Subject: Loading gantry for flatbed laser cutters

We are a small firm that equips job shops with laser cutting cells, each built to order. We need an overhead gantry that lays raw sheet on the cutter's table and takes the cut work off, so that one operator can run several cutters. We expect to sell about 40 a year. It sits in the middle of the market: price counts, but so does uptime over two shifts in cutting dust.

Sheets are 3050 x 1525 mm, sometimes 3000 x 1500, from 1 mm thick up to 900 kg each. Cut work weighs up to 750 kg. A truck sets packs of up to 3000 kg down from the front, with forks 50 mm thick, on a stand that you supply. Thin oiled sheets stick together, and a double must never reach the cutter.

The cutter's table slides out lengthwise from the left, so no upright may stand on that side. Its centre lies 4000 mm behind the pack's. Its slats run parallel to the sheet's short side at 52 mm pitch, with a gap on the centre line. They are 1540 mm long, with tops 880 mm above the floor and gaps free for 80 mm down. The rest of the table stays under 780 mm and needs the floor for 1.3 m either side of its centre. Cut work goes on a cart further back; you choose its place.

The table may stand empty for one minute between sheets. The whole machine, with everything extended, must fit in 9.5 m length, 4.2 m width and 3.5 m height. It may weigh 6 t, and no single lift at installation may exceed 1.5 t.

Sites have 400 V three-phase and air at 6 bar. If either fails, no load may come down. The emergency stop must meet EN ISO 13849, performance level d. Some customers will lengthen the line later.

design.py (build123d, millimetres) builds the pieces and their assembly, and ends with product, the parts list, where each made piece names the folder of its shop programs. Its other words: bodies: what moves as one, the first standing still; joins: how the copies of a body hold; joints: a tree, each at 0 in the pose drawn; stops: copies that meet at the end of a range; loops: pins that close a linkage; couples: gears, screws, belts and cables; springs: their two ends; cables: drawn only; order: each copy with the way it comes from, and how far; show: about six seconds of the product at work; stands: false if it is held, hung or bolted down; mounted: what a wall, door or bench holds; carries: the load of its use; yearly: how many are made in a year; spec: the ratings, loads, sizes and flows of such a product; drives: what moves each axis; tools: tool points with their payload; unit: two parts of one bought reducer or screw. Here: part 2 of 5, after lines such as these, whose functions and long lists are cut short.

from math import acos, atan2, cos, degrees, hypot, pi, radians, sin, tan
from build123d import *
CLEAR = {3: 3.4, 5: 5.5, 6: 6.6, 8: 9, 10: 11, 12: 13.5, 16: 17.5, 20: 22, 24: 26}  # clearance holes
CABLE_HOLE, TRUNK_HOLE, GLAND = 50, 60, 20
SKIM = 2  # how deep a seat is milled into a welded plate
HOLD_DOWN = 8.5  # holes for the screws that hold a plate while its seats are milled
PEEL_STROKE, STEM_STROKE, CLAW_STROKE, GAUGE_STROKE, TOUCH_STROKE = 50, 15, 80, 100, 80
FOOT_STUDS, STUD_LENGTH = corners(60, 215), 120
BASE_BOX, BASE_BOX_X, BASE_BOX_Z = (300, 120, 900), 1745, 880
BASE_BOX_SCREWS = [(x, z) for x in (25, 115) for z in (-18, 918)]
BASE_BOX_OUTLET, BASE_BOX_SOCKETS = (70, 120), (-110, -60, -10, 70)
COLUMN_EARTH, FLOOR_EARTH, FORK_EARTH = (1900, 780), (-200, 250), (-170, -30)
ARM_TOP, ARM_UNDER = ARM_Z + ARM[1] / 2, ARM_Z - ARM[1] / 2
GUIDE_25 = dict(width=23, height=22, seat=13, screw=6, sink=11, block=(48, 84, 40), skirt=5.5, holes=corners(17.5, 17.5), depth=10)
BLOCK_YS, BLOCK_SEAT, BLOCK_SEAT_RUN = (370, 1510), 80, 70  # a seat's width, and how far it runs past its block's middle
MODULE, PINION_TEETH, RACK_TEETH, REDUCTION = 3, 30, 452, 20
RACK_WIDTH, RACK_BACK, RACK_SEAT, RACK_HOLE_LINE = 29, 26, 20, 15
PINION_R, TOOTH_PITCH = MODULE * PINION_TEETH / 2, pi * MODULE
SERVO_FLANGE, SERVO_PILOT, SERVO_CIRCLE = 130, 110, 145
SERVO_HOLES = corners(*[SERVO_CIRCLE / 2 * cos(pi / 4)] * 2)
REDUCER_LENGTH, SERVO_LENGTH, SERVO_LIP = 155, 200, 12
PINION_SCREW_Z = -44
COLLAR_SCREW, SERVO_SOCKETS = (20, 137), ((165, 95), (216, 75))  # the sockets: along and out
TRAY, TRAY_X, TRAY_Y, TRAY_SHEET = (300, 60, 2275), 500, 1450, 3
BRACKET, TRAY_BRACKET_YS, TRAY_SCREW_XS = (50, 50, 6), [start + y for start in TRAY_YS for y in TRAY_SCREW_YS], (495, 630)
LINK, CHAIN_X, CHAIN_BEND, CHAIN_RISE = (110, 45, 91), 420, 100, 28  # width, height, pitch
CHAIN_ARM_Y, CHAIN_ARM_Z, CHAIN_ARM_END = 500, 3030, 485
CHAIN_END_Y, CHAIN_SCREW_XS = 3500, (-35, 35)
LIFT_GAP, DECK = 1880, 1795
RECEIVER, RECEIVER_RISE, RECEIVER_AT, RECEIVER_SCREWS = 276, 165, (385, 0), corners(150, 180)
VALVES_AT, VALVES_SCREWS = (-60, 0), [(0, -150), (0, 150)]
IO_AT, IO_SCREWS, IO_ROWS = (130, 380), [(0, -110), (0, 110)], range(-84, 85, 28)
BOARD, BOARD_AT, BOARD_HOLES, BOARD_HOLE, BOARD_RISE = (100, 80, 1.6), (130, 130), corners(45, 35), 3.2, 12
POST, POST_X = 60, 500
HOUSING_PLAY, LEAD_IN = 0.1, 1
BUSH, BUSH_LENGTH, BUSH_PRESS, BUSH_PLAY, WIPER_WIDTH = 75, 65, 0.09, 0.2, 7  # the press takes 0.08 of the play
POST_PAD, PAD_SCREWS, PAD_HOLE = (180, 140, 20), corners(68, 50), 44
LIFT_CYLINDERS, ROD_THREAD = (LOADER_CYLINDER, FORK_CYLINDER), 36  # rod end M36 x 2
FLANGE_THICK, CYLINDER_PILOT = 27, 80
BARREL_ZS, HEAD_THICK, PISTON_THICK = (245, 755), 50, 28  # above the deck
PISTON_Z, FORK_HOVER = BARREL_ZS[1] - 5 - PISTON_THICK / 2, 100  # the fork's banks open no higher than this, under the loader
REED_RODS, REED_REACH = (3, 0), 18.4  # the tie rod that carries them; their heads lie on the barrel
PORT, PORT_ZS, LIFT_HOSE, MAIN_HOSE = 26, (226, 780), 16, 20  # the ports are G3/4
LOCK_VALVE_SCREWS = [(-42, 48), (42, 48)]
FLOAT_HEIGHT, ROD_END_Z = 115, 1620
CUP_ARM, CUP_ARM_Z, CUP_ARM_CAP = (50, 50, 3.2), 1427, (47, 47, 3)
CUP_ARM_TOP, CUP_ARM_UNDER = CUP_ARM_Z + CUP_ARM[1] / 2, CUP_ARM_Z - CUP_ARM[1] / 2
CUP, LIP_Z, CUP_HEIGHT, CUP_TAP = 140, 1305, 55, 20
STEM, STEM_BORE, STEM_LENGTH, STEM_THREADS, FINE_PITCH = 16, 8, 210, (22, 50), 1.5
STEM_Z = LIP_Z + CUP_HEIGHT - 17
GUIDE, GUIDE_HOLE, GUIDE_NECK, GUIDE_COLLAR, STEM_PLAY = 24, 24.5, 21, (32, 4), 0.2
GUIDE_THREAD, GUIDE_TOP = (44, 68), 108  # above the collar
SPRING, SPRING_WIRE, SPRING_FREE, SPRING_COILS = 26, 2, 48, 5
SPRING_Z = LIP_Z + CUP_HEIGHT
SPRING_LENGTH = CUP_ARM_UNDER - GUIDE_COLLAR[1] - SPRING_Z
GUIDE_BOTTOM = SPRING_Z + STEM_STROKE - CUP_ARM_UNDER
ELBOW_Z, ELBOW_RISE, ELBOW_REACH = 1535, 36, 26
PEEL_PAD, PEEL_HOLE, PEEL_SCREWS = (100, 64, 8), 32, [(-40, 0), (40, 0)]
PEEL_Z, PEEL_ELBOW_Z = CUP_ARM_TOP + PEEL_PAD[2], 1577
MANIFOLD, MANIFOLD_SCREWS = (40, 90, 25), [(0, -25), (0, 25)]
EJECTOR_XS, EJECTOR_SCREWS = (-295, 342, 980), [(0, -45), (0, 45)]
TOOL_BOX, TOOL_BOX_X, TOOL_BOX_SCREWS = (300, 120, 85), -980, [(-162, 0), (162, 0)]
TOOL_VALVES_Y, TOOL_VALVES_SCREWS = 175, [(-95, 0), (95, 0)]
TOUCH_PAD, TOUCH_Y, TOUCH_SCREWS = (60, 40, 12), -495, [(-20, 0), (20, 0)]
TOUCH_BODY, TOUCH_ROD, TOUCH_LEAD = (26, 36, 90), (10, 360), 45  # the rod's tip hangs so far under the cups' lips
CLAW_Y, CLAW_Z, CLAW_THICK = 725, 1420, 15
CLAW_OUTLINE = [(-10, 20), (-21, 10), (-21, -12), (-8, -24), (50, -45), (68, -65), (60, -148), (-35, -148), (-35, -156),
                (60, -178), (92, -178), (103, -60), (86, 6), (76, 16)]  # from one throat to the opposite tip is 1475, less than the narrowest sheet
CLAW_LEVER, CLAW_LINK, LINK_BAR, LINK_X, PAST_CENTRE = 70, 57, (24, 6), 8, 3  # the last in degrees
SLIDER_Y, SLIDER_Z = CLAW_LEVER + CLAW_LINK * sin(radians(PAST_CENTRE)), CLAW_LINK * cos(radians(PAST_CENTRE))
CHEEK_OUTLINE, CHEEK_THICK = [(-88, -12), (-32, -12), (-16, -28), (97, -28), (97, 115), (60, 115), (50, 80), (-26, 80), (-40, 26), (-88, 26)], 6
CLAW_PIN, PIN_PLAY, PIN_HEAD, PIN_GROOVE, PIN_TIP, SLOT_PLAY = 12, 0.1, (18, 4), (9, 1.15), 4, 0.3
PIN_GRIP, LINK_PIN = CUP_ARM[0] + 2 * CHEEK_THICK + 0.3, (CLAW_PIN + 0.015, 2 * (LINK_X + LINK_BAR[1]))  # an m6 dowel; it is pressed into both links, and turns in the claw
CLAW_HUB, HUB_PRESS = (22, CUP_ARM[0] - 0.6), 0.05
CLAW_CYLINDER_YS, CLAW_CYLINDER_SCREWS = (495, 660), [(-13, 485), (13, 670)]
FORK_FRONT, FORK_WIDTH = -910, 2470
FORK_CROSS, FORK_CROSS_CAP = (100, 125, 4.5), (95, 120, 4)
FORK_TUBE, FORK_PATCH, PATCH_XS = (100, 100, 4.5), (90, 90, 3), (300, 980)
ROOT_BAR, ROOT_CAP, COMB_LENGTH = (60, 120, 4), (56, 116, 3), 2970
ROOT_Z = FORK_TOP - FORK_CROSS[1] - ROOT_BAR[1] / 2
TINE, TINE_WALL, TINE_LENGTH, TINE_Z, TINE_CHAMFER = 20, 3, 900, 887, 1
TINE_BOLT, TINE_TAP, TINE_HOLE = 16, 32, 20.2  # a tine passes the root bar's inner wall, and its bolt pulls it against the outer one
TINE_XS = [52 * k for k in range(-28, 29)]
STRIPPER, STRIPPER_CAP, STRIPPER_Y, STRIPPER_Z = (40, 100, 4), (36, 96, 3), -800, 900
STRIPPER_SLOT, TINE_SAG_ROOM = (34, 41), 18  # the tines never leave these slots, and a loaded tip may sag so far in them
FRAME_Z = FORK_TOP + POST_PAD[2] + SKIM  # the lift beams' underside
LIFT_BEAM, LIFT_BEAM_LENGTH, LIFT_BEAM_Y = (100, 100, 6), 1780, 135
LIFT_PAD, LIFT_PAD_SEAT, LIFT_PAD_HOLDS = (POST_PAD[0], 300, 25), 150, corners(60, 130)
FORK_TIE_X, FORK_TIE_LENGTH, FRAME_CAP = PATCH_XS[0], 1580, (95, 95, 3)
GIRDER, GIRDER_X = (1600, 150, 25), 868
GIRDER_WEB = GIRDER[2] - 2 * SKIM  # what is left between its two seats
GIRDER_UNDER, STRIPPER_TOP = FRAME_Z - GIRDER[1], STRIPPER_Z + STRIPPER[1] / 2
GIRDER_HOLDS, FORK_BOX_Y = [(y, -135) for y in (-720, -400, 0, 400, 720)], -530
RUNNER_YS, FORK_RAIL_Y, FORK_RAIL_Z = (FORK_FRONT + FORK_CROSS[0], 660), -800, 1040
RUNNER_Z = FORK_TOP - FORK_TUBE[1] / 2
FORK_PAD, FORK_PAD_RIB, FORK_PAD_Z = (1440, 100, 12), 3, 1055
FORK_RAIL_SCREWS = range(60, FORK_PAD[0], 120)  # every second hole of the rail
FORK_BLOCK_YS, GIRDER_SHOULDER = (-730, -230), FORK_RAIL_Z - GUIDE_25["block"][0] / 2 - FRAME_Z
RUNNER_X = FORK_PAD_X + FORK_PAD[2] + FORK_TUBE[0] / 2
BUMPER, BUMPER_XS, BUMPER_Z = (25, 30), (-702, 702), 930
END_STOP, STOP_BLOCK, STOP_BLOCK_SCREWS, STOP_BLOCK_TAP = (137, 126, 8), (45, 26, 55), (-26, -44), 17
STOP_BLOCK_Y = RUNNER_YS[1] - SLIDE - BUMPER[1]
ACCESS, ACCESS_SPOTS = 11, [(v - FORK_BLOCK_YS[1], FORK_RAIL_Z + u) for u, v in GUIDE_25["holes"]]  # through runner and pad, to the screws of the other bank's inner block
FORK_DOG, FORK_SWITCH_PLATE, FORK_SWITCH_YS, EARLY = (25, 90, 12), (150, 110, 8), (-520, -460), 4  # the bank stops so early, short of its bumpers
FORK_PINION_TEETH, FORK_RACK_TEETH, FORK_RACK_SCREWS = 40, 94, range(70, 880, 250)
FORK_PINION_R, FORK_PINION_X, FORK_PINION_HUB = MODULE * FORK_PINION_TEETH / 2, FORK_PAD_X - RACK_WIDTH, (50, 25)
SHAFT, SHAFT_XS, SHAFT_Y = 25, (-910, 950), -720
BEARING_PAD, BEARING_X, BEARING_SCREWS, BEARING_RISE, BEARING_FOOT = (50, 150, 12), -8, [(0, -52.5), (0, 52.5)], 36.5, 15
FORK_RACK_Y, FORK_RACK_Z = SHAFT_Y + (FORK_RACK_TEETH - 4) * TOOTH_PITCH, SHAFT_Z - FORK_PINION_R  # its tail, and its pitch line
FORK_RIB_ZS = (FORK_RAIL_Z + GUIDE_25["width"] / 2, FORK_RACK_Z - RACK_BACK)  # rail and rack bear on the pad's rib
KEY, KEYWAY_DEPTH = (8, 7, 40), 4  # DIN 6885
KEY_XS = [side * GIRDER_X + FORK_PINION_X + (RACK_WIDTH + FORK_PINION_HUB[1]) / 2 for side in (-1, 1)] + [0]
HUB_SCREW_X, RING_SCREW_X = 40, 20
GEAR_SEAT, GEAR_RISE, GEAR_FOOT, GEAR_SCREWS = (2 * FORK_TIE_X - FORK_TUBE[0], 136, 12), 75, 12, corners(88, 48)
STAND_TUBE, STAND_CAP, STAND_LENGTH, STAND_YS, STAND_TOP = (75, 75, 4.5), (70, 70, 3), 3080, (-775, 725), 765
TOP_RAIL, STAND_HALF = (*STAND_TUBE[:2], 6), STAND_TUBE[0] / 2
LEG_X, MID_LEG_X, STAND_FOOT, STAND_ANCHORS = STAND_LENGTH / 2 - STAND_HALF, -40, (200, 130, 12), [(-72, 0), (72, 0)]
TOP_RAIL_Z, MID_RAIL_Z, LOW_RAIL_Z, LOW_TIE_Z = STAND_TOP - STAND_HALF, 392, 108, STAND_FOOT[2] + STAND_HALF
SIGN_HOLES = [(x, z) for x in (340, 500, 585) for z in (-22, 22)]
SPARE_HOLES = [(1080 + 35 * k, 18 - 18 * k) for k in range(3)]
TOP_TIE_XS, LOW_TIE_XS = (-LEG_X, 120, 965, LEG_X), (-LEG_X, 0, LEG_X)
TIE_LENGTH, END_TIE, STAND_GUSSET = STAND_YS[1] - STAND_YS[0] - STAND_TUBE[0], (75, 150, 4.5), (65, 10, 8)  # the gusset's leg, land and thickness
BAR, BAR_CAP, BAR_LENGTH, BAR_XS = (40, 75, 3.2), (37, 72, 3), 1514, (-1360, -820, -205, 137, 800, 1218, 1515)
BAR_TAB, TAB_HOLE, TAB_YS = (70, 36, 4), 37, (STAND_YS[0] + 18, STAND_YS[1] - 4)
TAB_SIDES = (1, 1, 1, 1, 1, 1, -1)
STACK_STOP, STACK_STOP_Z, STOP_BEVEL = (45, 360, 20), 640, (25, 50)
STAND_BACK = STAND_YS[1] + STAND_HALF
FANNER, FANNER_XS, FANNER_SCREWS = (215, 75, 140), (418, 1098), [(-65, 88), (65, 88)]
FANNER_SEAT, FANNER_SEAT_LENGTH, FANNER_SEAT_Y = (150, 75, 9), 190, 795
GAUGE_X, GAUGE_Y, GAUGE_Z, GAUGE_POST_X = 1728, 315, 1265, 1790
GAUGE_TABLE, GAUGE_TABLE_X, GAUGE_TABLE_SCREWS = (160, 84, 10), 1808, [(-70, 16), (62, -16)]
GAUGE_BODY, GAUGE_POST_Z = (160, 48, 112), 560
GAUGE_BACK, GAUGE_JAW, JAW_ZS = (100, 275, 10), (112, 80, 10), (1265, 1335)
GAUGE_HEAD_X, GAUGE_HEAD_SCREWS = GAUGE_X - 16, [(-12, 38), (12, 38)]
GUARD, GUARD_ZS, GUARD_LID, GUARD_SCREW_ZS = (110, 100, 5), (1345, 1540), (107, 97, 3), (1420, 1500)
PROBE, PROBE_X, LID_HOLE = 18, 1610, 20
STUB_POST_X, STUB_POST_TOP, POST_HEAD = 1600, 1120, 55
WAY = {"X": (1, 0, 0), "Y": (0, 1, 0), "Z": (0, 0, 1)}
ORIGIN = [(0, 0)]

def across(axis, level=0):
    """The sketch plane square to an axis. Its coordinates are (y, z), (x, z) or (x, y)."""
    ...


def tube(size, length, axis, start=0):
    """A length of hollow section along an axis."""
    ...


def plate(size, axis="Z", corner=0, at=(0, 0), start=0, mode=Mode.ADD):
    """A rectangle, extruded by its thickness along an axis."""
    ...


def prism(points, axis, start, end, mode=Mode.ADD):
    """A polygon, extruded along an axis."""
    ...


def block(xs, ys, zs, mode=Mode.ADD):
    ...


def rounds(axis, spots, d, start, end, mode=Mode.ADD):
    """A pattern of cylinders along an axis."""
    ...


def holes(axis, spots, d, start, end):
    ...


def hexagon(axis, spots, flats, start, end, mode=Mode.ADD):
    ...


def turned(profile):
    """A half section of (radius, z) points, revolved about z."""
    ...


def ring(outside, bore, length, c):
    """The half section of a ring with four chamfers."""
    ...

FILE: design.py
def make_cup_stem():
    a, b, c = STEM_BORE / 2, STEM / 2, LEAD_IN
    with BuildPart() as stem:
        turned([(a, 0), (b - c, 0), (b, c), (b, STEM_LENGTH - c), (b - c, STEM_LENGTH), (a, STEM_LENGTH)])
    return stem.part


def make_stem_guide():
    """Its collar bears on the arm's underside at z = 0; its lower neck stops the cup."""
    bore, neck, body, collar, c = (STEM + STEM_PLAY) / 2, GUIDE_NECK / 2, GUIDE / 2, GUIDE_COLLAR[0] / 2, LEAD_IN / 2
    with BuildPart() as guide:
        turned([(bore, GUIDE_BOTTOM), (neck - c, GUIDE_BOTTOM), (neck, GUIDE_BOTTOM + c), (neck, -GUIDE_COLLAR[1]), (collar, -GUIDE_COLLAR[1]), (collar, 0), (body, 0),
                (body, GUIDE_THREAD[1]), (neck, GUIDE_THREAD[1] + body - neck), (neck, GUIDE_TOP - c), (neck - c, GUIDE_TOP), (bore, GUIDE_TOP)])
    return guide.part


def make_cup_spring():
    with BuildPart() as spring:
        rounds("Z", ORIGIN, SPRING, 0, SPRING_LENGTH)
        holes("Z", ORIGIN, SPRING - 2 * SPRING_WIRE, 0, SPRING_LENGTH)
    return spring.part


def make_claw():
    with BuildPart() as claw:
        with BuildSketch(across("X", -CLAW_THICK / 2)):
            Polygon(*CLAW_OUTLINE, align=None)
            Circle(CLAW_HUB[0] / 2, mode=Mode.SUBTRACT)
        extrude(amount=CLAW_THICK)
        holes("X", [(CLAW_LEVER, 0)], CLAW_PIN + PIN_PLAY, -CLAW_THICK / 2, CLAW_THICK / 2)
    return claw.part


def make_claw_link():
    width, thick = LINK_BAR
    with BuildPart() as link:
        with BuildSketch(across("X", -thick / 2)):
            with Locations((0, CLAW_LINK / 2)):
                SlotCenterToCenter(CLAW_LINK, width, rotation=90)
        extrude(amount=thick)
        holes("X", [(0, 0), (0, CLAW_LINK)], CLAW_PIN, -thick / 2, thick / 2)
    return link.part


def make_claw_cheek():
    """Its slot takes the links' thrust off the cylinder's rod."""
    with BuildPart() as cheek:
        with BuildSketch(across("X", -CHEEK_THICK / 2)) as outline:
            Polygon(*CHEEK_OUTLINE, align=None)
            fillet(outline.vertices(), 5)
            Circle(CLAW_PIN / 2, mode=Mode.SUBTRACT)
            with Locations((SLIDER_Y - CLAW_STROKE / 2, SLIDER_Z)):
                SlotCenterToCenter(CLAW_STROKE + 4, CLAW_PIN + SLOT_PLAY, mode=Mode.SUBTRACT)
        extrude(amount=CHEEK_THICK)
    return cheek.part


def make_claw_hub():
    with BuildPart() as hub:
        turned(ring(CLAW_HUB[0] + HUB_PRESS, CLAW_PIN, CLAW_HUB[1], LEAD_IN / 2))
    return hub.part


def make_claw_pin():
    """Its head bears at z = 0, and the shank points up."""
    shank, head, groove, c = (CLAW_PIN - PIN_PLAY) / 2, PIN_HEAD[0] / 2, PIN_GROOVE[0] / 2, LEAD_IN / 2
    land = PIN_GRIP + PIN_GROOVE[1]
    with BuildPart() as pin:
        turned([(0, -PIN_HEAD[1]), (head, -PIN_HEAD[1]), (head, 0), (shank, 0), (shank, PIN_GRIP), (groove, PIN_GRIP), (groove, land), (shank, land),
                (shank, land + PIN_TIP - c), (shank - c, land + PIN_TIP), (0, land + PIN_TIP)])
    return pin.part


# ---------------------------------------------------------------- fork


def make_fork_cross():
    with BuildPart() as cross:
        tube(FORK_CROSS, FORK_WIDTH, "X", -FORK_WIDTH / 2)
    return cross.part


def make_fork_cross_cap():
    with BuildPart() as cap:
        plate(FORK_CROSS_CAP, "X", 5)
    return cap.part


def make_fork_patch():
    with BuildPart() as patch:
        plate(FORK_PATCH, corner=5)
    return patch.part


def make_fork_runner():
    with BuildPart() as runner:
        tube(FORK_TUBE, RUNNER_YS[1] - RUNNER_YS[0], "Y")
        holes("X", [(y - RUNNER_YS[0], z - RUNNER_Z) for y, z in ACCESS_SPOTS], ACCESS, -FORK_TUBE[0], FORK_TUBE[0])
    return runner.part


def make_root_bar():
    depth, _, wall = ROOT_BAR
    spots = [(x, TINE_Z - ROOT_Z) for x in TINE_XS]
    with BuildPart() as bar:
        tube(ROOT_BAR, COMB_LENGTH, "X", -COMB_LENGTH / 2)
        holes("Y", spots, CLEAR[TINE_BOLT], -depth / 2, wall - depth / 2)
        holes("Y", spots, TINE_HOLE, depth / 2 - wall, depth / 2)
    return bar.part


def make_root_cap():
    with BuildPart() as cap:
        plate(ROOT_CAP, "X", 4)
    return cap.part


def make_tine():
    """Its root, at z = 0, is tapped for the bolt."""
    with BuildPart() as tine:
        rounds("Z", ORIGIN, TINE, 0, TINE_LENGTH)
        chamfer(tine.edges().filter_by(GeomType.CIRCLE), TINE_CHAMFER)
        holes("Z", ORIGIN, TINE - 2 * TINE_WALL, 0, TINE_LENGTH)
        holes("Z", ORIGIN, TINE_BOLT, 0, TINE_TAP)
    return tine.part


def make_fork_rail_pad():
    """Its seat lies on x = 0, and its origin at the rail's front end."""
    length, _, thick = FORK_PAD
    with BuildPart() as pad:
        plate(FORK_PAD, "X", at=(length / 2, 0))
        block((-FORK_PAD_RIB, 0), (0, length), [z - FORK_PAD_Z for z in FORK_RIB_ZS])
        holes("X", [(y, FORK_RAIL_Z - FORK_PAD_Z) for y in FORK_RAIL_SCREWS], 6, 0, thick)
        holes("X", [(FORK_RACK_Y - y - FORK_RAIL_Y, FORK_RACK_Z - RACK_HOLE_LINE - FORK_PAD_Z) for y in FORK_RACK_SCREWS], 8, 0, thick)
        holes("X", [(y - FORK_RAIL_Y, z - FORK_PAD_Z) for y, z in ACCESS_SPOTS], ACCESS, -FORK_PAD_RIB, thick)
    return pad.part


def make_end_stop():
    """It closes a runner's tail, and meets the bumper when the bank is open."""
    with BuildPart() as stop:
        plate(END_STOP, "Y", 5, (END_STOP[0] / 2, END_STOP[1] / 2))
    return stop.part


def make_fork_dog():
    with BuildPart() as dog:
        plate(FORK_DOG, at=(0, FORK_DOG[1] / 2))
    return dog.part


def make_lift_beam():
    with BuildPart() as beam:
        tube(LIFT_BEAM, LIFT_BEAM_LENGTH, "X", -LIFT_BEAM_LENGTH / 2)
    return beam.part


def make_lift_pad():
    """It hangs under both lift beams; a post's foot or the floating joint stands on its seat between them."""
    length, _, thick = LIFT_PAD
    with BuildPart() as pad:
        plate(LIFT_PAD, corner=6)
        plate((length, LIFT_PAD_SEAT, SKIM), start=thick - SKIM, mode=Mode.SUBTRACT)
        holes("Z", ORIGIN, PAD_HOLE, 0, thick)
        holes("Z", PAD_SCREWS, 12, 0, thick)
        holes("Z", LIFT_PAD_HOLDS, HOLD_DOWN, 0, thick)
    return pad.part


def make_fork_tie():
    with BuildPart() as tie:
        tube(FORK_TUBE, FORK_TIE_LENGTH, "Y", -FORK_TIE_LENGTH / 2)
        holes("Z", [(0, FORK_BOX_Y + y) for y, _ in TOOL_BOX_SCREWS], 6, 0, FORK_TUBE[1])
    return tie.part


def make_frame_cap():
    with BuildPart() as cap:
        plate(FRAME_CAP, "X", 5)
    return cap.part


def make_girder():
    """Each face has a seat for the blocks of one bank, which bear on its shoulder; the two feet carry the strippers. Its top lies on z = 0."""
    length, depth, thick = GIRDER
    foot, toe, heel = STRIPPER_TOP - FRAME_Z, STRIPPER[0] / 2 - STRIPPER_Y, -STRIPPER[0] / 2 - STRIPPER_Y
    end = [(heel + foot + depth, -depth), (heel, foot), (toe, foot), (toe, -depth - 4), (length / 2, -depth - 4), (length / 2, 0)]
    screws = [(side * y + v, FORK_RAIL_Z + u - FRAME_Z) for side in (-1, 1) for y in FORK_BLOCK_YS for u, v in GUIDE_25["holes"]]
    with BuildPart() as girder:
        prism(end + [(-y, z) for y, z in reversed(end)], "X", -thick / 2, thick / 2)
        for side in (-1, 1):
            block(sorted((side * GIRDER_WEB / 2, side * thick / 2)), (-length / 2, length / 2), (GIRDER_SHOULDER, GIRDER_SHOULDER + BLOCK_SEAT), Mode.SUBTRACT)
        holes("X", screws, CLEAR[6], -thick / 2, thick / 2)
        holes("X", [(side * (STOP_BLOCK_Y + y), STOP_BLOCK[1] / 2 - depth) for side in (-1, 1) for y in STOP_BLOCK_SCREWS], CLEAR[8], -thick / 2, thick / 2)
        holes("X", GIRDER_HOLDS, HOLD_DOWN, -thick / 2, thick / 2)
    return girder.part


def make_stripper_tube():
    """The tines run through it; its inner face holds the cut sheet while they withdraw."""
    depth, _, wall = STRIPPER
    width, height = STRIPPER_SLOT
    level = TINE_Z - TINE / 2 - TINE_SAG_ROOM + height / 2 - STRIPPER_Z
    with BuildPart() as stripper:
        tube(STRIPPER, COMB_LENGTH, "X", -COMB_LENGTH / 2)
        with BuildSketch(across("Y", depth / 2)):
            with Locations(*[(x, level) for x in TINE_XS]):
                SlotOverall(height, width, rotation=90)
        extrude(amount=depth, mode=Mode.SUBTRACT)
        holes("Y", [(x, BUMPER_Z - STRIPPER_Z) for x in BUMPER_XS], 6, -depth / 2, wall - depth / 2)
    return stripper.part


def make_stripper_cap():
    with BuildPart() as cap:
        plate(STRIPPER_CAP, "X", 4)
    return cap.part


def make_stop_block():
    """Its face lies on y = 0, with the bumper in its middle."""
    with BuildPart() as stop:
        plate(STOP_BLOCK, "Y", start=-STOP_BLOCK[2])
        holes("Y", ORIGIN, 6, -12, 0)
        holes("X", [(y, 0) for y in STOP_BLOCK_SCREWS], 8, -STOP_BLOCK[0] / 2, STOP_BLOCK_TAP - STOP_BLOCK[0] / 2)
    return stop.part


def make_fork_switch_plate():
    """It lies on a girder at x = 0, and holds two switches over the runner."""
    length, _, thick = FORK_SWITCH_PLATE
    with BuildPart() as holder:
        plate(FORK_SWITCH_PLATE, corner=6, at=((length - GIRDER_WEB) / 2, sum(FORK_SWITCH_YS) / 2))
        holes("Z", [(RUNNER_X, y) for y in FORK_SWITCH_YS], 18, 0, thick)
    return holder.part


def make_bearing_pad():
    with BuildPart() as pad:
        plate(BEARING_PAD, corner=5)
        holes("Z", BEARING_SCREWS, 10, 0, BEARING_PAD[2])
    return pad.part


def make_gearmotor_seat():
    with BuildPart() as seat:
        plate(GEAR_SEAT)
        holes("Z", GEAR_SCREWS, 8, 0, GEAR_SEAT[2])
        holes("Z", [FORK_EARTH], 6, 0, GEAR_SEAT[2])
    return seat.part


def make_cross_shaft():
    with BuildPart() as shaft:
        rounds("X", ORIGIN, SHAFT, *SHAFT_XS)
        with BuildSketch(across("Z", SHAFT / 2 - KEYWAY_DEPTH)):
            with Locations(*[(x, 0) for x in KEY_XS]):
                SlotOverall(KEY[2], KEY[0])
        extrude(amount=KEYWAY_DEPTH, mode=Mode.SUBTRACT)
    return shaft.part


# ---------------------------------------------------------------- stand


def stand_tube(length, axis):
    with BuildPart() as member:
        tube(STAND_TUBE, length, axis)
    return member.part


def make_stand_foot():
    with BuildPart() as foot:
        plate(STAND_FOOT, corner=5)
        holes("Z", STAND_ANCHORS, CLEAR[16], 0, STAND_FOOT[2])
    return foot.part


def make_stand_leg():
    return stand_tube(TOP_RAIL_Z - STAND_HALF - STAND_FOOT[2], "Z")


def make_mid_leg():
    return stand_tube(TOP_RAIL_Z - LOW_RAIL_Z - 2 * STAND_HALF, "Z")


def make_leg_stub():
    return stand_tube(LOW_RAIL_Z - STAND_HALF - STAND_FOOT[2], "Z")


def make_low_rail():
    return stand_tube(2 * (LEG_X - STAND_HALF), "X")


def make_mid_rail():
    return stand_tube(LEG_X - MID_LEG_X - 2 * STAND_HALF, "X")


def make_stand_tie():
    return stand_tube(TIE_LENGTH, "Y")


def make_end_tie():
    with BuildPart() as tie:
        tube(END_TIE, TIE_LENGTH, "Y", -TIE_LENGTH / 2)
    return tie.part


def make_stand_gusset():
    """It fills the corner between a leg, at y = 0, and the end tie above it."""
    leg, land, thick = STAND_GUSSET
    with BuildPart() as gusset:
        prism([(0, 0), (0, -leg), (land, -leg), (leg, -land), (leg, 0)], "X", -thick / 2, thick / 2)
    return gusset.part


def make_long_inner_rail():
    return stand_tube(TOP_TIE_XS[1] - TOP_TIE_XS[0] - 2 * STAND_HALF, "X")


def make_middle_inner_rail():
    return stand_tube(TOP_TIE_XS[2] - TOP_TIE_XS[1] - 2 * STAND_HALF, "X")


def make_short_inner_rail():
    return stand_tube(TOP_TIE_XS[3] - TOP_TIE_XS[2] - 2 * STAND_HALF, "X")


def top_rail(k):
    with BuildPart() as rail:
        tube(TOP_RAIL, STAND_LENGTH, "X", -STAND_LENGTH / 2)
        holes("Z", [(x + side * TAB_HOLE, TAB_YS[k] - STAND_YS[k]) for x, side in zip(BAR_XS, TAB_SIDES)], 6, 0, STAND_TUBE[1])
        if k == 0:
            holes("Y", SIGN_HOLES, CLEAR[6], -STAND_TUBE[0], 0)
            holes("Z", SPARE_HOLES, CLEAR[10], 0, STAND_TUBE[1])
    return rail.part


def make_front_rail():
    return top_rail(0)


def make_back_rail():
    return top_rail(1)


def make_stand_cap():
    with BuildPart() as cap:
        plate(STAND_CAP, corner=4)
    return cap.part


def make_support_bar():
    with BuildPart() as bar:
        tube(BAR, BAR_LENGTH, "Y")
    return bar.part


def make_bar_cap():
    with BuildPart() as cap:
        plate(BAR_CAP, "Y", 3)
    return cap.part


def make_bar_tab():
    with BuildPart() as tab:
        plate(BAR_TAB, corner=3, at=((BAR_TAB[0] - BAR[0]) / 2, 0))
        holes("Z", [(TAB_HOLE, 0)], CLEAR[6], 0, BAR_TAB[2])
    return tab.part


def make_stack_stop():
    """The sheets bear on its edge at x = 0; the bevel leads the stack in."""
    width, height, thick = STACK_STOP
    with BuildPart() as stop:
        prism([(0, 0), (width, 0), (width, height), (STOP_BEVEL[0], height), (0, height - STOP_BEVEL[1])], "Y", -thick / 2, thick / 2)
    return stop.part


def make_fanner_seat():
    with BuildPart() as seat:
        tube(FANNER_SEAT, FANNER_SEAT_LENGTH, "X", -FANNER_SEAT_LENGTH / 2)
        holes("Z", [(x, STAND_BACK + y - FANNER_SEAT_Y) for x, y in FANNER_SCREWS], 8, 0, FANNER_SEAT[1])
    return seat.part


def make_gauge_arm():
    return stand_tube(GAUGE_POST_X - STAND_HALF - STAND_LENGTH / 2, "X")


def make_gauge_post():
    return stand_tube(GAUGE_Z - GAUGE_TABLE[2] - GAUGE_POST_Z, "Z")


def make_stub_post():
    """It stands on the gauge's arm, under the head."""
    with BuildPart() as post:
        tube(CUP_ARM, STUB_POST_TOP - STAND_TOP, "Z")
    return post.part


def make_post_head():
    return stand_tube(POST_HEAD, "Z")


def make_gauge_table():
    with BuildPart() as table:
        plate(GAUGE_TABLE, corner=5)
        holes("Z", GAUGE_TABLE_SCREWS, CLEAR[8], 0, GAUGE_TABLE[2])
    return table.part


def make_gauge_back():
    with BuildPart() as back:
        plate(GAUGE_BACK, "X", 4, (0, GAUGE_BACK[1] / 2))
        holes("X", GAUGE_HEAD_SCREWS, CLEAR[8], 0, GAUGE_BACK[2])
        holes("X", [(0, z - GAUGE_Z) for z in GUARD_SCREW_ZS], CLEAR[5], 0, GAUGE_BACK[2])
    return back.part


def make_gauge_anvil():
    with BuildPart() as anvil:
        plate(GAUGE_JAW, at=(-GAUGE_JAW[0] / 2, 0))
    return anvil.part


def make_probe_jaw():
    with BuildPart() as jaw:
        plate(GAUGE_JAW, at=(-GAUGE_JAW[0] / 2, 0))
        holes("Z", [(PROBE_X - GAUGE_HEAD_X + GAUGE_BACK[2], 0)], PROBE, 0, GAUGE_JAW[2])
    return jaw.part


def make_probe_guard():
    with BuildPart() as guard:
        tube(GUARD, GUARD_ZS[1] - GUARD_ZS[0], "Z")
        holes("X", [(0, z - GUARD_ZS[0]) for z in GUARD_SCREW_ZS], 5, 0, GUARD[0])
    return guard.part


def make_guard_lid():
    with BuildPart() as lid:
        plate(GUARD_LID, corner=3)
        holes("Z", ORIGIN, LID_HOLE, 0, GUARD_LID[2])
    return lid.part


# ---------------------------------------------------------------- standard parts

CAP_HEAD = {3: (5.5, 2.5), 5: (8.5, 4), 6: (10, 5), 8: (13, 6), 10: (16, 8), 12: (18, 10), 16: (24, 14), 20: (30, 17)}  # head, key
FLATS = {6: 10, 12: 18, 16: 24, 18: 24, 20: 30, 24: 36, 36: 55}
WASHER, RIM = 2.5, 4  # an M12 washer's thickness; a grommet's rim


def make_cap_screw(d, length):
    head, key = CAP_HEAD[d]
    with BuildPart() as screw:
        rounds("Z", ORIGIN, d, -length, 0)
        rounds("Z", ORIGIN, head, 0, d)
        hexagon("Z", ORIGIN, key, 0.45 * d, d, Mode.SUBTRACT)
    return screw.part


def make_button_screw(length):
    with BuildPart() as screw:
        turned([(0, -length), (3, -length), (3, 0), (5.25, 0), (5.25, 0.5), (4.75, 1.3), (2.4, 3.3), (0, 3.3)])
        hexagon("Z", ORIGIN, 4, 1.2, 3.3, Mode.SUBTRACT)
    return screw.part


def make_set_screw(d, length):
    with BuildPart() as screw:
        turned([(0, -length), (d / 2 - 0.6, -length), (d / 2, 0.6 - length), (d / 2, 0), (0, 0)])
        hexagon("Z", ORIGIN, d / 2, -0.4 * d, 0, Mode.SUBTRACT)
    return screw.part


def make_hex_bolt(d, length, head):
    with BuildPart() as bolt:
        rounds("Z", ORIGIN, d, -length, 0)
        hexagon("Z", ORIGIN, FLATS[d], 0, head)
    return bolt.part


def make_nut(d, height):
    with BuildPart() as nut:
        hexagon("Z", ORIGIN, FLATS[d], 0, height)
        holes("Z", ORIGIN, d, 0, height)
    return nut.part


def make_stem_nut():
    """Self-locking; it sets the cup's height."""
    with BuildPart() as nut:
        hexagon("Z", ORIGIN, FLATS[STEM], 0, 14.8)
        rounds("Z", ORIGIN, 22.6, 14.8, 19.6)
        holes("Z", ORIGIN, STEM, 0, 19.6)
    return nut.part


def make_washer():
    with BuildPart() as washer:
        rounds("Z", ORIGIN, 24, 0, WASHER)
        holes("Z", ORIGIN, 13, 0, WASHER)
    return washer.part


def make_grease_nipple():
    with BuildPart() as nipple:
        turned([(0, -6), (3, -6), (3, 3), (2.2, 6), (3.25, 8), (2, 10.5), (0, 10.5)])
        hexagon("Z", ORIGIN, 7, 0, 3)
    return nipple.part


def make_stud():
    with BuildPart() as stud:
        rounds("Z", ORIGIN, 24, -STUD_LENGTH, 0)
    return stud.part


def make_dowel(d, length):
    with BuildPart() as dowel:
        rounds("Z", ORIGIN, d, 0, length)
        chamfer(dowel.edges().filter_by(GeomType.CIRCLE), d / 10)
    return dowel.part


def make_pin_clip():
    with BuildPart() as clip:
        rounds("Z", ORIGIN, 18.5, 0, 1.1)
        holes("Z", ORIGIN, PIN_GROOVE[0], 0, 1.1)
        block((0, 10), (-3.8, 3.8), (0, 1.1), Mode.SUBTRACT)
    return clip.part


def make_key(width, height, length):
    with BuildPart() as key:
        with BuildSketch():
            SlotOverall(length, width)
        extrude(amount=height)
    return key.part


def make_board_post():
    with BuildPart() as post:
        hexagon("Z", ORIGIN, 5.5, 0, BOARD_RISE)
        rounds("Z", ORIGIN, 3, -6, 0)
        holes("Z", ORIGIN, 3, BOARD_RISE - 8, BOARD_RISE)
    return post.part


def make_buffer(d, height, stud, length):
    with BuildPart() as buffer:
        rounds("Z", ORIGIN, d, 0, height)
        fillet(buffer.edges().sort_by(Axis.Z)[-1], d / 10)
        rounds("Z", ORIGIN, stud, -length, 0)
    return buffer.part


def make_earth_lug():
    """Its ring lies on z = 0, and the wire leaves toward +y."""
    with BuildPart() as lug:
        rounds("Z", ORIGIN, 12, 0, 1)
        block((-3, 3), (0, 10), (0, 1))
        rounds("Y", [(0, 3)], 6, 9, 20)
        holes("Z", ORIGIN, 6.4, 0, 1)
    return lug.part


def make_grommet(wall, hole=CABLE_HOLE):
    """Its groove takes a wall that stands on z = 0."""
    bore, groove, rim = hole / 2 - 3, hole / 2, hole / 2 + RIM
    with BuildPart() as grommet:
        turned([(bore, -3), (rim, -3), (rim, 0), (groove, 0), (groove, wall), (rim, wall), (rim, wall + 3), (bore, wall + 3)])
    return grommet.part


def make_cable_gland():
    """It seats on z = 0, and grips the cable in its dome."""
    with BuildPart() as gland:
        turned([(0, -9), (GLAND / 2, -9), (GLAND / 2, 0), (11.5, 0), (11.5, 21), (8, 26), (0, 26)])
        hexagon("Z", ORIGIN, 24, 0, 5)
        hexagon("Z", ORIGIN, 24, 9, 18)
        holes("Z", ORIGIN, 12.5, -9, 26)
    return gland.part


def make_cylinder_switch():
    """It lies along y on a cylinder's side at x = 0, over one end of the piston's stroke."""
    with BuildPart() as switch:
        block((0, 4), (-11, 11), (-2, 2))
    return switch.part


def make_proximity_switch(d, length):
    """It senses at z = 0; its plug is at the top."""
    with BuildPart() as switch:
        rounds("Z", ORIGIN, d, 0, length)
        rounds("Z", ORIGIN, 10, length, length + 12)
    return switch.part


# ---------------------------------------------------------------- bought units


def rail_section(guide, play=0):
    w, h = guide["width"] / 2 + play, guide["height"]
    side = [(w, 0), (w, 0.35 * h), (w - 3, 0.45 * h), (w - 3, 0.7 * h - play), (w, 0.8 * h - play), (w, h + play)]
    return side + [(-x, z) for x, z in reversed(side)]


def make_rail(guide, length, screws):
    with BuildPart() as rail:
        prism(rail_section(guide), "Y", 0, length)
        holes("Z", [(0, y) for y in screws], CLEAR[guide["screw"]], 0, guide["height"])
        holes("Z", [(0, y) for y in screws], guide["sink"], guide["seat"], guide["height"])
    return rail.part


def make_block(guide):
    width, length, top = guide["block"]
    with BuildPart() as runner:
        block((-width / 2, width / 2), (-0.36 * length, 0.36 * length), (guide["skirt"], top))
        block((1 - width / 2, width / 2 - 1), (-length / 2, length / 2), (guide["skirt"], top - 2))
        prism(rail_section(guide, 0.05), "Y", -length / 2, length / 2, Mode.SUBTRACT)
        holes("Z", guide["holes"], guide["screw"], top - guide["depth"], top)
    return runner.part


def make_rack(teeth, screws):
    """Its pitch line lies on z = 0, and its teeth point down."""
    flank, root = tan(radians(20)), 1.25 * MODULE
    gap, land = TOOTH_PITCH / 4 - root * flank, TOOTH_PITCH / 4 + MODULE * flank
    tooth = [(gap, root), (land, -MODULE), (TOOTH_PITCH - land, -MODULE), (TOOTH_PITCH - gap, root)]
    length, spots = teeth * TOOTH_PITCH, [(y, RACK_HOLE_LINE) for y in screws]
    with BuildPart() as rack:
        prism([(0, RACK_BACK), (0, root), *[(k * TOOTH_PITCH + y, z) for k in range(teeth) for y, z in tooth], (length, root), (length, RACK_BACK)], "X", -RACK_WIDTH, 0)
        holes("X", spots, CLEAR[8], -RACK_WIDTH, 0)
        holes("X", spots, 14, -RACK_WIDTH, -RACK_SEAT)
    return rack.part


def gear_outline(teeth):
    pitch_r = MODULE * teeth / 2
    base, involute = pitch_r * cos(radians(20)), lambda a: tan(a) - a
    half = lambda r: (TOOTH_PITCH / 2 - 0.3) / (2 * pitch_r) + involute(radians(20)) - involute(acos(min(base / r, 1)))
    radii = [pitch_r + k * MODULE for k in (-1.25, -0.8, -0.4, 0, 0.5, 1)]
    tooth = [(r, -half(r)) for r in radii] + [(r, half(r)) for r in reversed(radii)]
    return [(r * cos(a + 2 * pi * k / teeth), r * sin(a + 2 * pi * k / teeth)) for k in range(teeth) for r, a in tooth]


def make_pinion():
    """Like the rest of the drive, it has its origin on the reducer's mounting face."""
    with BuildPart() as pinion:
        prism(gear_outline(PINION_TEETH), "Z", -88, -58)
        rounds("Z", ORIGIN, 60, -58, -30)
        holes("Z", ORIGIN, 31.97, -88, -30)
        block((0, 19.3), (-5, 5), (-88, -30), Mode.SUBTRACT)
        holes("X", [(0, PINION_SCREW_Z)], 8, 0, 30)
    return pinion.part


def make_reducer():
    with BuildPart() as case:
        rounds("Z", ORIGIN, SERVO_PILOT, -8, 0)
        plate((SERVO_FLANGE, SERVO_FLANGE, 20), corner=10)
        rounds("Z", ORIGIN, 118, 20, REDUCER_LENGTH - 20)
        plate((SERVO_FLANGE, SERVO_FLANGE, 20), corner=10, start=REDUCER_LENGTH - 20)
        holes("Z", ORIGIN, 40.1, -8, 40)
        holes("Z", ORIGIN, 90.1, 40, 81)
        holes("Z", ORIGIN, 44.1, 81, REDUCER_LENGTH)
        holes("Z", ORIGIN, 80, 120, REDUCER_LENGTH)
        holes("Y", [COLLAR_SCREW], 12, 0, SERVO_FLANGE)
        holes("Z", ORIGIN, SERVO_PILOT + 0.1, REDUCER_LENGTH - 6, REDUCER_LENGTH)
        holes("Z", SERVO_HOLES, 8, 0, 20)
        holes("Z", SERVO_HOLES, 8, REDUCER_LENGTH - 20, REDUCER_LENGTH)
    return case.part


def make_reducer_output():
    with BuildPart() as carrier:
        turned([(0, -86), (15, -86), (16, -85), (16, -30), (20, -30), (20, 40.1), (45, 40.1), (45, 80.9), (0, 80.9)])
        with BuildSketch(across("X", 11)):
            with Locations((0, -58)):
                SlotOverall(45, 10, rotation=90)
        extrude(amount=6, mode=Mode.SUBTRACT)
    return carrier.part


def make_reducer_input():
    """The sun's shaft, with a slit collar for the motor."""
    with BuildPart() as hub:
        rounds("Z", ORIGIN, 44, 81.1, 126)
        rounds("Z", ORIGIN, 64, 126, REDUCER_LENGTH - 7)
        holes("Z", ORIGIN, 24, 100, REDUCER_LENGTH)
        block((0, 32), (-1, 1), (105, REDUCER_LENGTH), Mode.SUBTRACT)
        holes("Y", [COLLAR_SCREW], 6, -32, 0)
        holes("Y", [COLLAR_SCREW], CLEAR[6], 0, 8)
        holes("Y", [COLLAR_SCREW], 11, 8, 32)
    return hub.part

def make_servo():
    """Flange, stator, brake and encoder cap, with its two sockets."""
    with BuildPart() as servo:
        rounds("Z", ORIGIN, SERVO_PILOT, -4, 0)
        plate((SERVO_FLANGE, SERVO_FLANGE, SERVO_LIP), corner=10)
        with BuildSketch(across("Z", SERVO_LIP)):
            RegularPolygon(62, 8, major_radius=False, rotation=22.5)
        extrude(amount=SERVO_LENGTH - SERVO_LIP)
        rounds("Z", ORIGIN, 96, SERVO_LENGTH, SERVO_LENGTH + 32)
        for (z, top), d in zip(SERVO_SOCKETS, (34, 22)):
            rounds("X", [(0, z)], d, 40, top)
        holes("Z", ORIGIN, 24.1, -4, SERVO_LENGTH + 10)
        holes("Z", ORIGIN, 70.6, 29.9, 140.1)
        holes("Z", ORIGIN, 84.6, 159.9, 170.1)
        holes("Z", SERVO_HOLES, CLEAR[8], 0, SERVO_LIP)
    return servo.part


def make_servo_rotor():
    with BuildPart() as rotor:
        rounds("Z", ORIGIN, 24, -50, SERVO_LENGTH + 8)
        rounds("Z", ORIGIN, 70, 30, 140)
        rounds("Z", ORIGIN, 84, 160, 170)
    return rotor.part


def chain_links(pins):
    """Side plates and crossbars of the energy chain, through (y, z) pins."""
    width, height, _ = LINK
    links = [Location(((a[0] + b[0]) / 2, (a[1] + b[1]) / 2), (Vector(b) - Vector(a)).get_signed_angle(Vector(1, 0))) for a, b in zip(pins, pins[1:])]
    for x in (-width / 2, width / 2 - 8):
        with BuildSketch(across("X", x)) as plates:
            for link, a, b in zip(links, pins, pins[1:]):
                with Locations(link):
                    Rectangle((Vector(b) - Vector(a)).length, height - 6)
            with Locations(*pins):
                Circle(height / 2)
                Circle(8, mode=Mode.SUBTRACT)
        extrude(plates.sketch, 8, dir=WAY["X"])
    with BuildSketch(across("X", 4 - width / 2)) as bars:
        with Locations(*links), GridLocations(1, height - 12, 1, 2):
            Rectangle(34, 4)
    extrude(bars.sketch, width - 8, dir=WAY["X"])


def chain_foot():
    """The end bracket, screwed down at the origin."""
    block((-LINK[0] / 2, LINK[0] / 2), (-20, 25), (0, 5))
    for side in (-1, 1):
        block(sorted((side * (LINK[0] / 2 - 7), side * (LINK[0] / 2 - 1))), (-20, 40), (0, 30))
    holes("Z", [(x, 0) for x in CHAIN_SCREW_XS], CLEAR[6], 0, 5)


CHAIN_TOP, CHAIN_LOW = CHAIN_ARM_Z + BRACKET[1] / 2, ARM_TOP + TRAY_SHEET
CHAIN_RUN = [(CHAIN_ARM_Y + 50, CHAIN_TOP + CHAIN_RISE), (1350, CHAIN_LOW + 80), (1520, CHAIN_LOW + 80)]
CHAIN_BEND_Z = CHAIN_LOW + LINK[1] / 2 + CHAIN_BEND
BEND_PINS = [(CHAIN_BEND * sin(k * pi / 4), CHAIN_BEND * cos(k * pi / 4)) for k in range(5)] + [(-LINK[2], -CHAIN_BEND)]  # from the upper run to a link that lies in the tray
END_PINS = [(50, CHAIN_RISE), (110, CHAIN_RISE)]


def chain_pins():
    """Its joints along the start of the sagging upper run, from the moving end's bracket."""
    with BuildLine() as path:
        FilletPolyline(*[(y - CHAIN_ARM_Y, z - CHAIN_TOP) for y, z in CHAIN_RUN], radius=900)
    course = path.wire()
    count = round(course.length / LINK[2])
    return [tuple(course @ (k / count))[:2] for k in range(count + 1)]


CHAIN_PINS = chain_pins()


def make_chain_run():
    """The links that always go with the carriage."""
    with BuildPart() as chain:
        chain_links(CHAIN_PINS)
        chain_foot()
    return chain.part


def make_chain_bend():
    """The bend rolls along the tray at half the carriage's speed."""
    with BuildPart() as chain:
        chain_links(BEND_PINS)
    return chain.part


def make_chain_end():
    with BuildPart() as chain:
        chain_links(END_PINS)
        chain_foot()
    return chain.part


def make_rod_lock(bore, rod, end, rods, flange, screws):
    """Mounting flange, spring-applied lock and rod cover."""
    top = BARREL_ZS[0]
    with BuildPart() as lock:
        rounds("Z", ORIGIN, CYLINDER_PILOT, -12, 0)
        plate((*flange, FLANGE_THICK), corner=8)
        for start in (FLANGE_THICK, 130, top - 39):
            plate((end, end, 39), corner=14, start=start)
        rounds("Z", ORIGIN, bore + 8, FLANGE_THICK, 130)
        rounds("Z", ORIGIN, bore - 30, 130, top)
        rounds("Z", rods, 20, FLANGE_THICK, top)
        rounds("Z", ORIGIN, bore, top, top + 5)
        holes("Z", ORIGIN, rod + 0.1, -12, top + 5)
        holes("Z", ORIGIN, bore - 30, 70, 125)
        holes("Z", screws, CLEAR[16], 0, FLANGE_THICK)
        holes("Z", rods, 16, top - 25, top)
        holes("Y", [(0, PORT_ZS[0])], PORT, -end / 2, 20 - end / 2)
        holes("Y", [(0, PORT_ZS[0])], 14, -end / 2, -45)
        holes("Z", [(0, -54)], 12, PORT_ZS[0], top + 5)
        holes("Y", LOCK_VALVE_SCREWS, 6, -end / 2, 14 - end / 2)
    return lock.part


def make_cylinder_barrel(bore, **_):
    with BuildPart() as barrel:
        rounds("Z", ORIGIN, bore + 12, *BARREL_ZS)
        holes("Z", ORIGIN, bore, *BARREL_ZS)
    return barrel.part


def make_cylinder_head(bore, end, rods, **_):
    top = BARREL_ZS[1]
    with BuildPart() as head:
        plate((end, end, HEAD_THICK), corner=14, start=top)
        rounds("Z", ORIGIN, bore, top - 5, top)
        holes("Z", rods, 16, top, top + HEAD_THICK)
        holes("Y", [(0, PORT_ZS[1])], PORT, -end / 2, 20 - end / 2)
        holes("Y", [(0, PORT_ZS[1])], 14, -end / 2, -45)
        holes("Z", [(0, -54)], 12, top - 5, PORT_ZS[1])
    return head.part


def make_tie_rod():
    top = BARREL_ZS[1] + HEAD_THICK
    with BuildPart() as rod:
        rounds("Z", ORIGIN, 16, BARREL_ZS[0] - 22, top + 36)
        hexagon("Z", ORIGIN, FLATS[16], top, top + 15)
    return rod.part


def make_piston_rod(bore, rod, **_):
    top, tip = PISTON_Z + PISTON_THICK / 2, ROD_END_Z - DECK
    with BuildPart() as piston:
        rounds("Z", ORIGIN, bore - 0.2, top - PISTON_THICK, top)
        rounds("Z", ORIGIN, rod, tip + 72, top)
        rounds("Z", ORIGIN, ROD_THREAD, tip, tip + 72)
    return piston.part


def make_floating_joint():
    with BuildPart() as joint:
        plate(POST_PAD, corner=6)
        turned([(0, 0), (40, 0), (40, 75), (32, 85), (0, 85)])
        hexagon("Z", ORIGIN, FLATS[36], 85, FLOAT_HEIGHT)
        holes("Z", ORIGIN, ROD_THREAD, FLOAT_HEIGHT - 50, FLOAT_HEIGHT)
        holes("Z", PAD_SCREWS, CLEAR[12], 0, POST_PAD[2])
    return joint.part


def make_wiper():
    with BuildPart() as wiper:
        turned([(POST / 2 + 2, 0), (BUSH / 2, 0), (BUSH / 2, WIPER_WIDTH), (POST / 2, WIPER_WIDTH), (POST / 2, WIPER_WIDTH - 1.5)])
    return wiper.part


def make_speed_controller():
    """It screws into a port at y = 0; the hose leaves toward -x."""
    with BuildPart() as valve:
        rounds("Y", ORIGIN, PORT, 0, 15)
        hexagon("Y", ORIGIN, 36, -14, 0)
        plate((44, 44, 44), "Y", 6, start=-58)
        rounds("Y", ORIGIN, 22, -85, -58)
        rounds("X", [(-36, 0)], 26, -48, 0)
        holes("Y", ORIGIN, 16, -47, 15)
        holes("X", [(-36, 0)], LIFT_HOSE, -48, 0)
    return valve.part


def make_balance_regulator():
    """An elbow, a regulator and a throttle hang from the upper port at y = 0. It limits the push downward, and lets the air out freely."""
    with BuildPart() as valve:
        rounds("Y", ORIGIN, PORT, 0, 15)
        hexagon("Y", ORIGIN, 36, -14, 0)
        plate((44, 44, 44), "Y", 6, start=-58)
        rounds("Z", [(0, -36)], 28, -200, 0)
        for z, reach in ((-62, 85), (-135, 92)):
            plate((46, 46, 48), corner=6, at=(0, -36), start=z - 24)
            rounds("Y", [(0, z)], 24, -reach, -36)
        hexagon("Z", [(0, -36)], 32, -205, -172)
        rounds("X", [(-36, -189)], 26, -40, 0)
        holes("Y", ORIGIN, 16, -47, 15)
        holes("Z", [(0, -36)], 14, -199, 0)
        holes("X", [(-36, -189)], LIFT_HOSE, -40, 0)
    return valve.part


def make_lock_valve():
    """Its back lies on y = 0, its origin at the deck."""
    with BuildPart() as valve:
        block((-52, 52), (-8, 0), (36, 60))
        plate((64, 70, 48), "Y", 5, (0, 68), -48)
        rounds("X", [(-26, 86)], 34, 32, 75)
        rounds("X", [(-26, 86)], 20, -62, -32)
        rounds("Z", [(0, -34)], 18, 2, 33)
        holes("Y", LOCK_VALVE_SCREWS, CLEAR[6], -8, 0)
    return valve.part


def make_reed_switch():
    """Its clip lies round a tie rod, and its head on the barrel, toward -x."""
    with BuildPart() as switch:
        rounds("Z", ORIGIN, 22, -8, 8)
        block((-REED_REACH, -8), (-12, 0), (-14, 14))
        holes("Z", ORIGIN, 16, -14, 14)
        block((-8, 8), (0, 11), (-8, 8), Mode.SUBTRACT)
    return switch.part


def make_cup():
    """A nitrile lip on a metal back."""
    lip, seat = CUP / 2, CUP_HEIGHT - CUP_TAP
    with BuildPart() as cup:
        turned([(lip - 3, 0), (lip, 0), (lip, 2), (48, 18), (48, 23), (52, 24), (52, 32), (45, 38), (14, 39), (14, CUP_HEIGHT), (STEM / 2, CUP_HEIGHT), (STEM / 2, seat),
                (STEM_BORE / 2, seat), (STEM_BORE / 2, 13), (45, 13)])
    return cup.part


def make_elbow():
    """The hose leaves toward -y."""
    with BuildPart() as elbow:
        hexagon("Z", ORIGIN, 21, 0, 22)
        turned([(0, 22), (8, 22), (8, ELBOW_RISE + 5), (5, ELBOW_RISE + 8), (0, ELBOW_RISE + 8)])
        rounds("Y", [(0, ELBOW_RISE)], 13, -ELBOW_REACH, 0)
        holes("Z", ORIGIN, STEM, 0, 20)
        holes("Z", ORIGIN, 7, 0, ELBOW_RISE + 4)
        holes("Y", [(0, ELBOW_RISE)], 8, -ELBOW_REACH, 0)
    return elbow.part


def make_peel_cylinder():
    with BuildPart() as body:
        plate((PEEL_PAD[0], PEEL_PAD[1], 10), corner=5)
        plate((64, 64, 95), corner=8)
        holes("Z", ORIGIN, 20.1, 0, 95)
        holes("Z", ORIGIN, 50, 15, 30 + PEEL_STROKE)
        holes("Z", PEEL_SCREWS, CLEAR[6], 0, 10)
    return body.part


def make_peel_rod():
    """Hollow, and threaded like a stem at both ends."""
    low, high = STEM_Z - PEEL_Z, PEEL_ELBOW_Z - PEEL_Z + 18
    with BuildPart() as rod:
        rounds("Z", ORIGIN, STEM, low, high)
        rounds("Z", ORIGIN, 20, SPRING_Z - PEEL_Z, PEEL_ELBOW_Z - PEEL_Z)
        rounds("Z", ORIGIN, 49.8, 15, 30)
        holes("Z", ORIGIN, STEM_BORE, low, high)
    return rod.part


CLAW_AXIS = CLAW_Z + SLIDER_Z - CUP_ARM_TOP
CLAW_PISTON_YS = (CLAW_CYLINDER_YS[1] - 31 - CLAW_STROKE, CLAW_CYLINDER_YS[1] - 31)  # its middle, at either end of the stroke


def make_claw_cylinder():
    """It lies on the arm at z = 0."""
    back, front = CLAW_CYLINDER_YS
    with BuildPart() as body:
        plate((44, 2 * CLAW_AXIS, front - back), "Y", 6, (0, CLAW_AXIS), back)
        block((-20, 20), (back - 20, front + 20), (0, 5))
        rounds("Z", [(0, back + 15), (0, front - 15)], 14, 0, 2 * CLAW_AXIS + 14)
        holes("Y", [(0, CLAW_AXIS)], 32, front - 37 - CLAW_STROKE, front - 25)
        holes("Y", [(0, CLAW_AXIS)], 12.1, front - 25, front)
        holes("Z", CLAW_CYLINDER_SCREWS, CLEAR[5], 0, 5)
    return body.part


def make_claw_rod():
    """Piston, rod and eye."""
    piston, eye = CLAW_PISTON_YS[1], CLAW_Y + SLIDER_Y
    with BuildPart() as rod:
        rounds("Y", [(0, CLAW_AXIS)], 31.8, piston - 6, piston + 6)
        rounds("Y", [(0, CLAW_AXIS)], 12, piston, eye - 38)
        plate((14, 17, 40), "Y", 3, (0, CLAW_AXIS), eye - 40)
        rounds("X", [(eye, CLAW_AXIS)], 28, -7.5, 7.5)
        holes("X", [(eye, CLAW_AXIS)], CLAW_PIN, -7.5, 7.5)
    return rod.part


TOUCH_AXIS, TOUCH_TIP = [(6 + TOUCH_BODY[1] / 2, 0)], LIP_Z - TOUCH_LEAD - CUP_ARM_Z


def make_touch_sensor():
    """Its foot lies on the pad at x = 0."""
    width, depth, height = TOUCH_BODY
    with BuildPart() as body:
        plate((*TOUCH_PAD[:2], 6), "X", 4)
        plate((depth, width, height), corner=3, at=TOUCH_AXIS[0], start=-height / 2)
        holes("Z", TOUCH_AXIS, TOUCH_ROD[0] + 0.1, -height / 2, height / 2)
        holes("X", TOUCH_SCREWS, CLEAR[5], 0, 6)
    return body.part


def make_touch_rod():
    """It hangs on its upper collar, and meets the stack before the cups do."""
    d, length = TOUCH_ROD
    half = TOUCH_BODY[2] / 2
    with BuildPart() as rod:
        rounds("Z", TOUCH_AXIS, d, TOUCH_TIP, TOUCH_TIP + length)
        rounds("Z", TOUCH_AXIS, 18, half, half + 10)
        rounds("Z", TOUCH_AXIS, 18, TOUCH_TIP, -half - TOUCH_STROKE)
        fillet(rod.edges().sort_by(Axis.Z)[0], 4)
    return rod.part


def make_manifold(side_port):
    with BuildPart() as manifold:
        plate(MANIFOLD, corner=3)
        holes("Z", MANIFOLD_SCREWS, CLEAR[6], 0, MANIFOLD[2])
        holes("Y", [(-12, 13), (12, 13)], 8, -MANIFOLD[1] / 2, MANIFOLD[1] / 2)
        holes("X", [(0, 13)], 7, -12, 12)
        if side_port:
            holes("X", [(0, 13)], 8, 0, MANIFOLD[0] / 2)
        holes("Z", ORIGIN, 10, 9, MANIFOLD[2])
    return manifold.part


def footed(size, foot, screws, corner=4):
    """A case on a 6 mm mounting foot."""
    plate((*foot, 6), corner=corner)
    plate(size, corner=corner)
    holes("Z", screws, CLEAR[6], 0, 6)


def make_ejector():
    with BuildPart() as ejector:
        footed((90, 56, 48), (40, 110), EJECTOR_SCREWS)
        rounds("Z", [(-22, 0)], 30, 48, 85)
        plate((30, 30, 22), corner=3, at=(22, 0), start=48)
    return ejector.part


def make_tool_box():
    length, width, height = TOOL_BOX
    with BuildPart() as box:
        footed((length - 8, width - 8, height - 20), (length + 46, 40), TOOL_BOX_SCREWS)
        plate((length, width, height - 26), corner=5, start=26)
    return box.part


def valve_bank(count, screws):
    """Solenoid valves in a row along y on their base."""
    reach = max(max(abs(x), abs(y)) for x, y in screws)
    footed((70, 2 * reach - 30, 30), (50, 2 * reach + 24), [(0, -reach), (0, reach)])
    pitch = (2 * reach - 34) / count
    for k in range(count):
        plate((120, pitch - 4, 42), corner=3, at=(0, (k - (count - 1) / 2) * pitch), start=30)


def make_lift_valves():
    with BuildPart() as valves:
        valve_bank(4, VALVES_SCREWS)
    return valves.part


def make_tool_valves():
    with BuildPart() as valves:
        valve_bank(5, TOOL_VALVES_SCREWS)
    return valves.part


def make_remote_io():
    with BuildPart() as module:
        footed((62, 200, 36), (40, 240), IO_SCREWS)
        rounds("Z", [(x, y) for x in (-16, 16) for y in IO_ROWS], 14, 36, 48)
    return module.part


def make_air_receiver():
    axis, (foot_x, foot_y) = [(0, RECEIVER_RISE)], RECEIVER_SCREWS[-1]
    with BuildPart() as tank:
        rounds("Y", axis, RECEIVER, -280, 280)
        fillet(tank.edges().filter_by(GeomType.CIRCLE), 70)
        for y in (-foot_y, foot_y):
            block((-foot_x - 12, foot_x + 12), (y - 20, y + 20), (0, 6))
            block((-80, 80), (y - 3, y + 3), (0, 70))
        rounds("Y", axis, 32, -300, 300)
        holes("Y", axis, RECEIVER - 8, -220, 220)
        holes("Y", axis, MAIN_HOSE, -300, 300)
        holes("Z", RECEIVER_SCREWS, CLEAR[6], 0, 6)
    return tank.part


def make_base_box():
    """Its back lies on the column at y = 0; the cabinet's cables plug in underneath."""
    width, depth, height = BASE_BOX
    with BuildPart() as box:
        plate((width, height, depth), "Y", 5, (0, height / 2))
        plate((width - 4, height - 4, depth - 4), "Y", 3, (0, height / 2), 2, Mode.SUBTRACT)
        plate((130, height + 64, 2), "Y", 5, (BASE_BOX_OUTLET[0], height / 2))
        rounds("Z", [(x, depth / 2) for x in BASE_BOX_SOCKETS], 34, -35, 0)
        holes("Y", [BASE_BOX_OUTLET], TRUNK_HOLE + 2 * RIM + 2, 0, 2)
        holes("Y", BASE_BOX_SCREWS, CLEAR[8], 0, 2)
        rounds("Y", [(0, height / 2)], 32, depth - 10, depth)
        holes("Y", [(0, height / 2)], 22, depth - 10, depth)
    return box.part


def make_stop_button():
    with BuildPart() as button:
        turned([(0, -40), (11, -40), (11, 0), (15, 0), (15, 10), (9, 10), (9, 18), (20, 20), (20, 27), (12, 32), (0, 33)])
    return button.part


def make_pillow_block():
    """Its origin lies on the shaft's axis."""
    with BuildPart() as housing:
        block((-19, 19), (-70, 70), (-BEARING_RISE, BEARING_FOOT - BEARING_RISE))
        prism([(-42, BEARING_FOOT - BEARING_RISE), (42, BEARING_FOOT - BEARING_RISE), (34, 0), (-34, 0)], "X", -13, 13)
        rounds("X", ORIGIN, 70, -14, 14)
        holes("X", ORIGIN, 34.1, -19, 19)
        holes("X", ORIGIN, 44.1, -7.55, 7.55)
        with BuildSketch(across("Z", -BEARING_RISE)):
            with Locations(*BEARING_SCREWS):
                SlotOverall(17, CLEAR[10], rotation=90)
        extrude(amount=BEARING_FOOT, mode=Mode.SUBTRACT)
    return housing.part


def make_bearing_ring():
    with BuildPart() as inner:
        rounds("X", ORIGIN, 34, -15, 26)
        rounds("X", ORIGIN, 44, -7.5, 7.5)
        holes("X", ORIGIN, SHAFT, -15, 26)
        holes("Z", [(RING_SCREW_X, 0)], 6, 0, 17)
    return inner.part


def keyed_bore(start, end):
    holes("X", ORIGIN, SHAFT, start, end)
    block((start, end), (-KEY[0] / 2, KEY[0] / 2), (0, SHAFT / 2 + 3.3), Mode.SUBTRACT)


def make_fork_pinion():
    """Its hub points to +x."""
    hub, length = FORK_PINION_HUB
    with BuildPart() as pinion:
        prism(gear_outline(FORK_PINION_TEETH), "X", 0, RACK_WIDTH)
        rounds("X", ORIGIN, hub, RACK_WIDTH, RACK_WIDTH + length)
        keyed_bore(0, RACK_WIDTH + length)
        holes("Z", [(HUB_SCREW_X, 0)], 8, 0, hub / 2)
    return pinion.part


def make_gearmotor():
    """A worm box with a braked motor behind it; its origin lies on the output's axis."""
    with BuildPart() as case:
        block((-102, 102), (-62, 62), (-GEAR_RISE, GEAR_FOOT - GEAR_RISE))
        plate((144, 175, 104), "X", 14, (0, 12.5), -52)
        rounds("Y", [(0, 63)], 70, 60, 95)
        rounds("Y", [(0, 63)], 160, 95, 105)
        rounds("Y", [(0, 63)], 150, 105, 300)
        rounds("Y", [(0, 63)], 158, 300, 400)
        block((-115, -60), (140, 240), (25, 105))
        holes("X", ORIGIN, 40.1, -52, 52)
        holes("X", ORIGIN, 104, -15.1, 15.1)
        holes("Z", GEAR_SCREWS, CLEAR[8], -GEAR_RISE, GEAR_FOOT - GEAR_RISE)
    return case.part
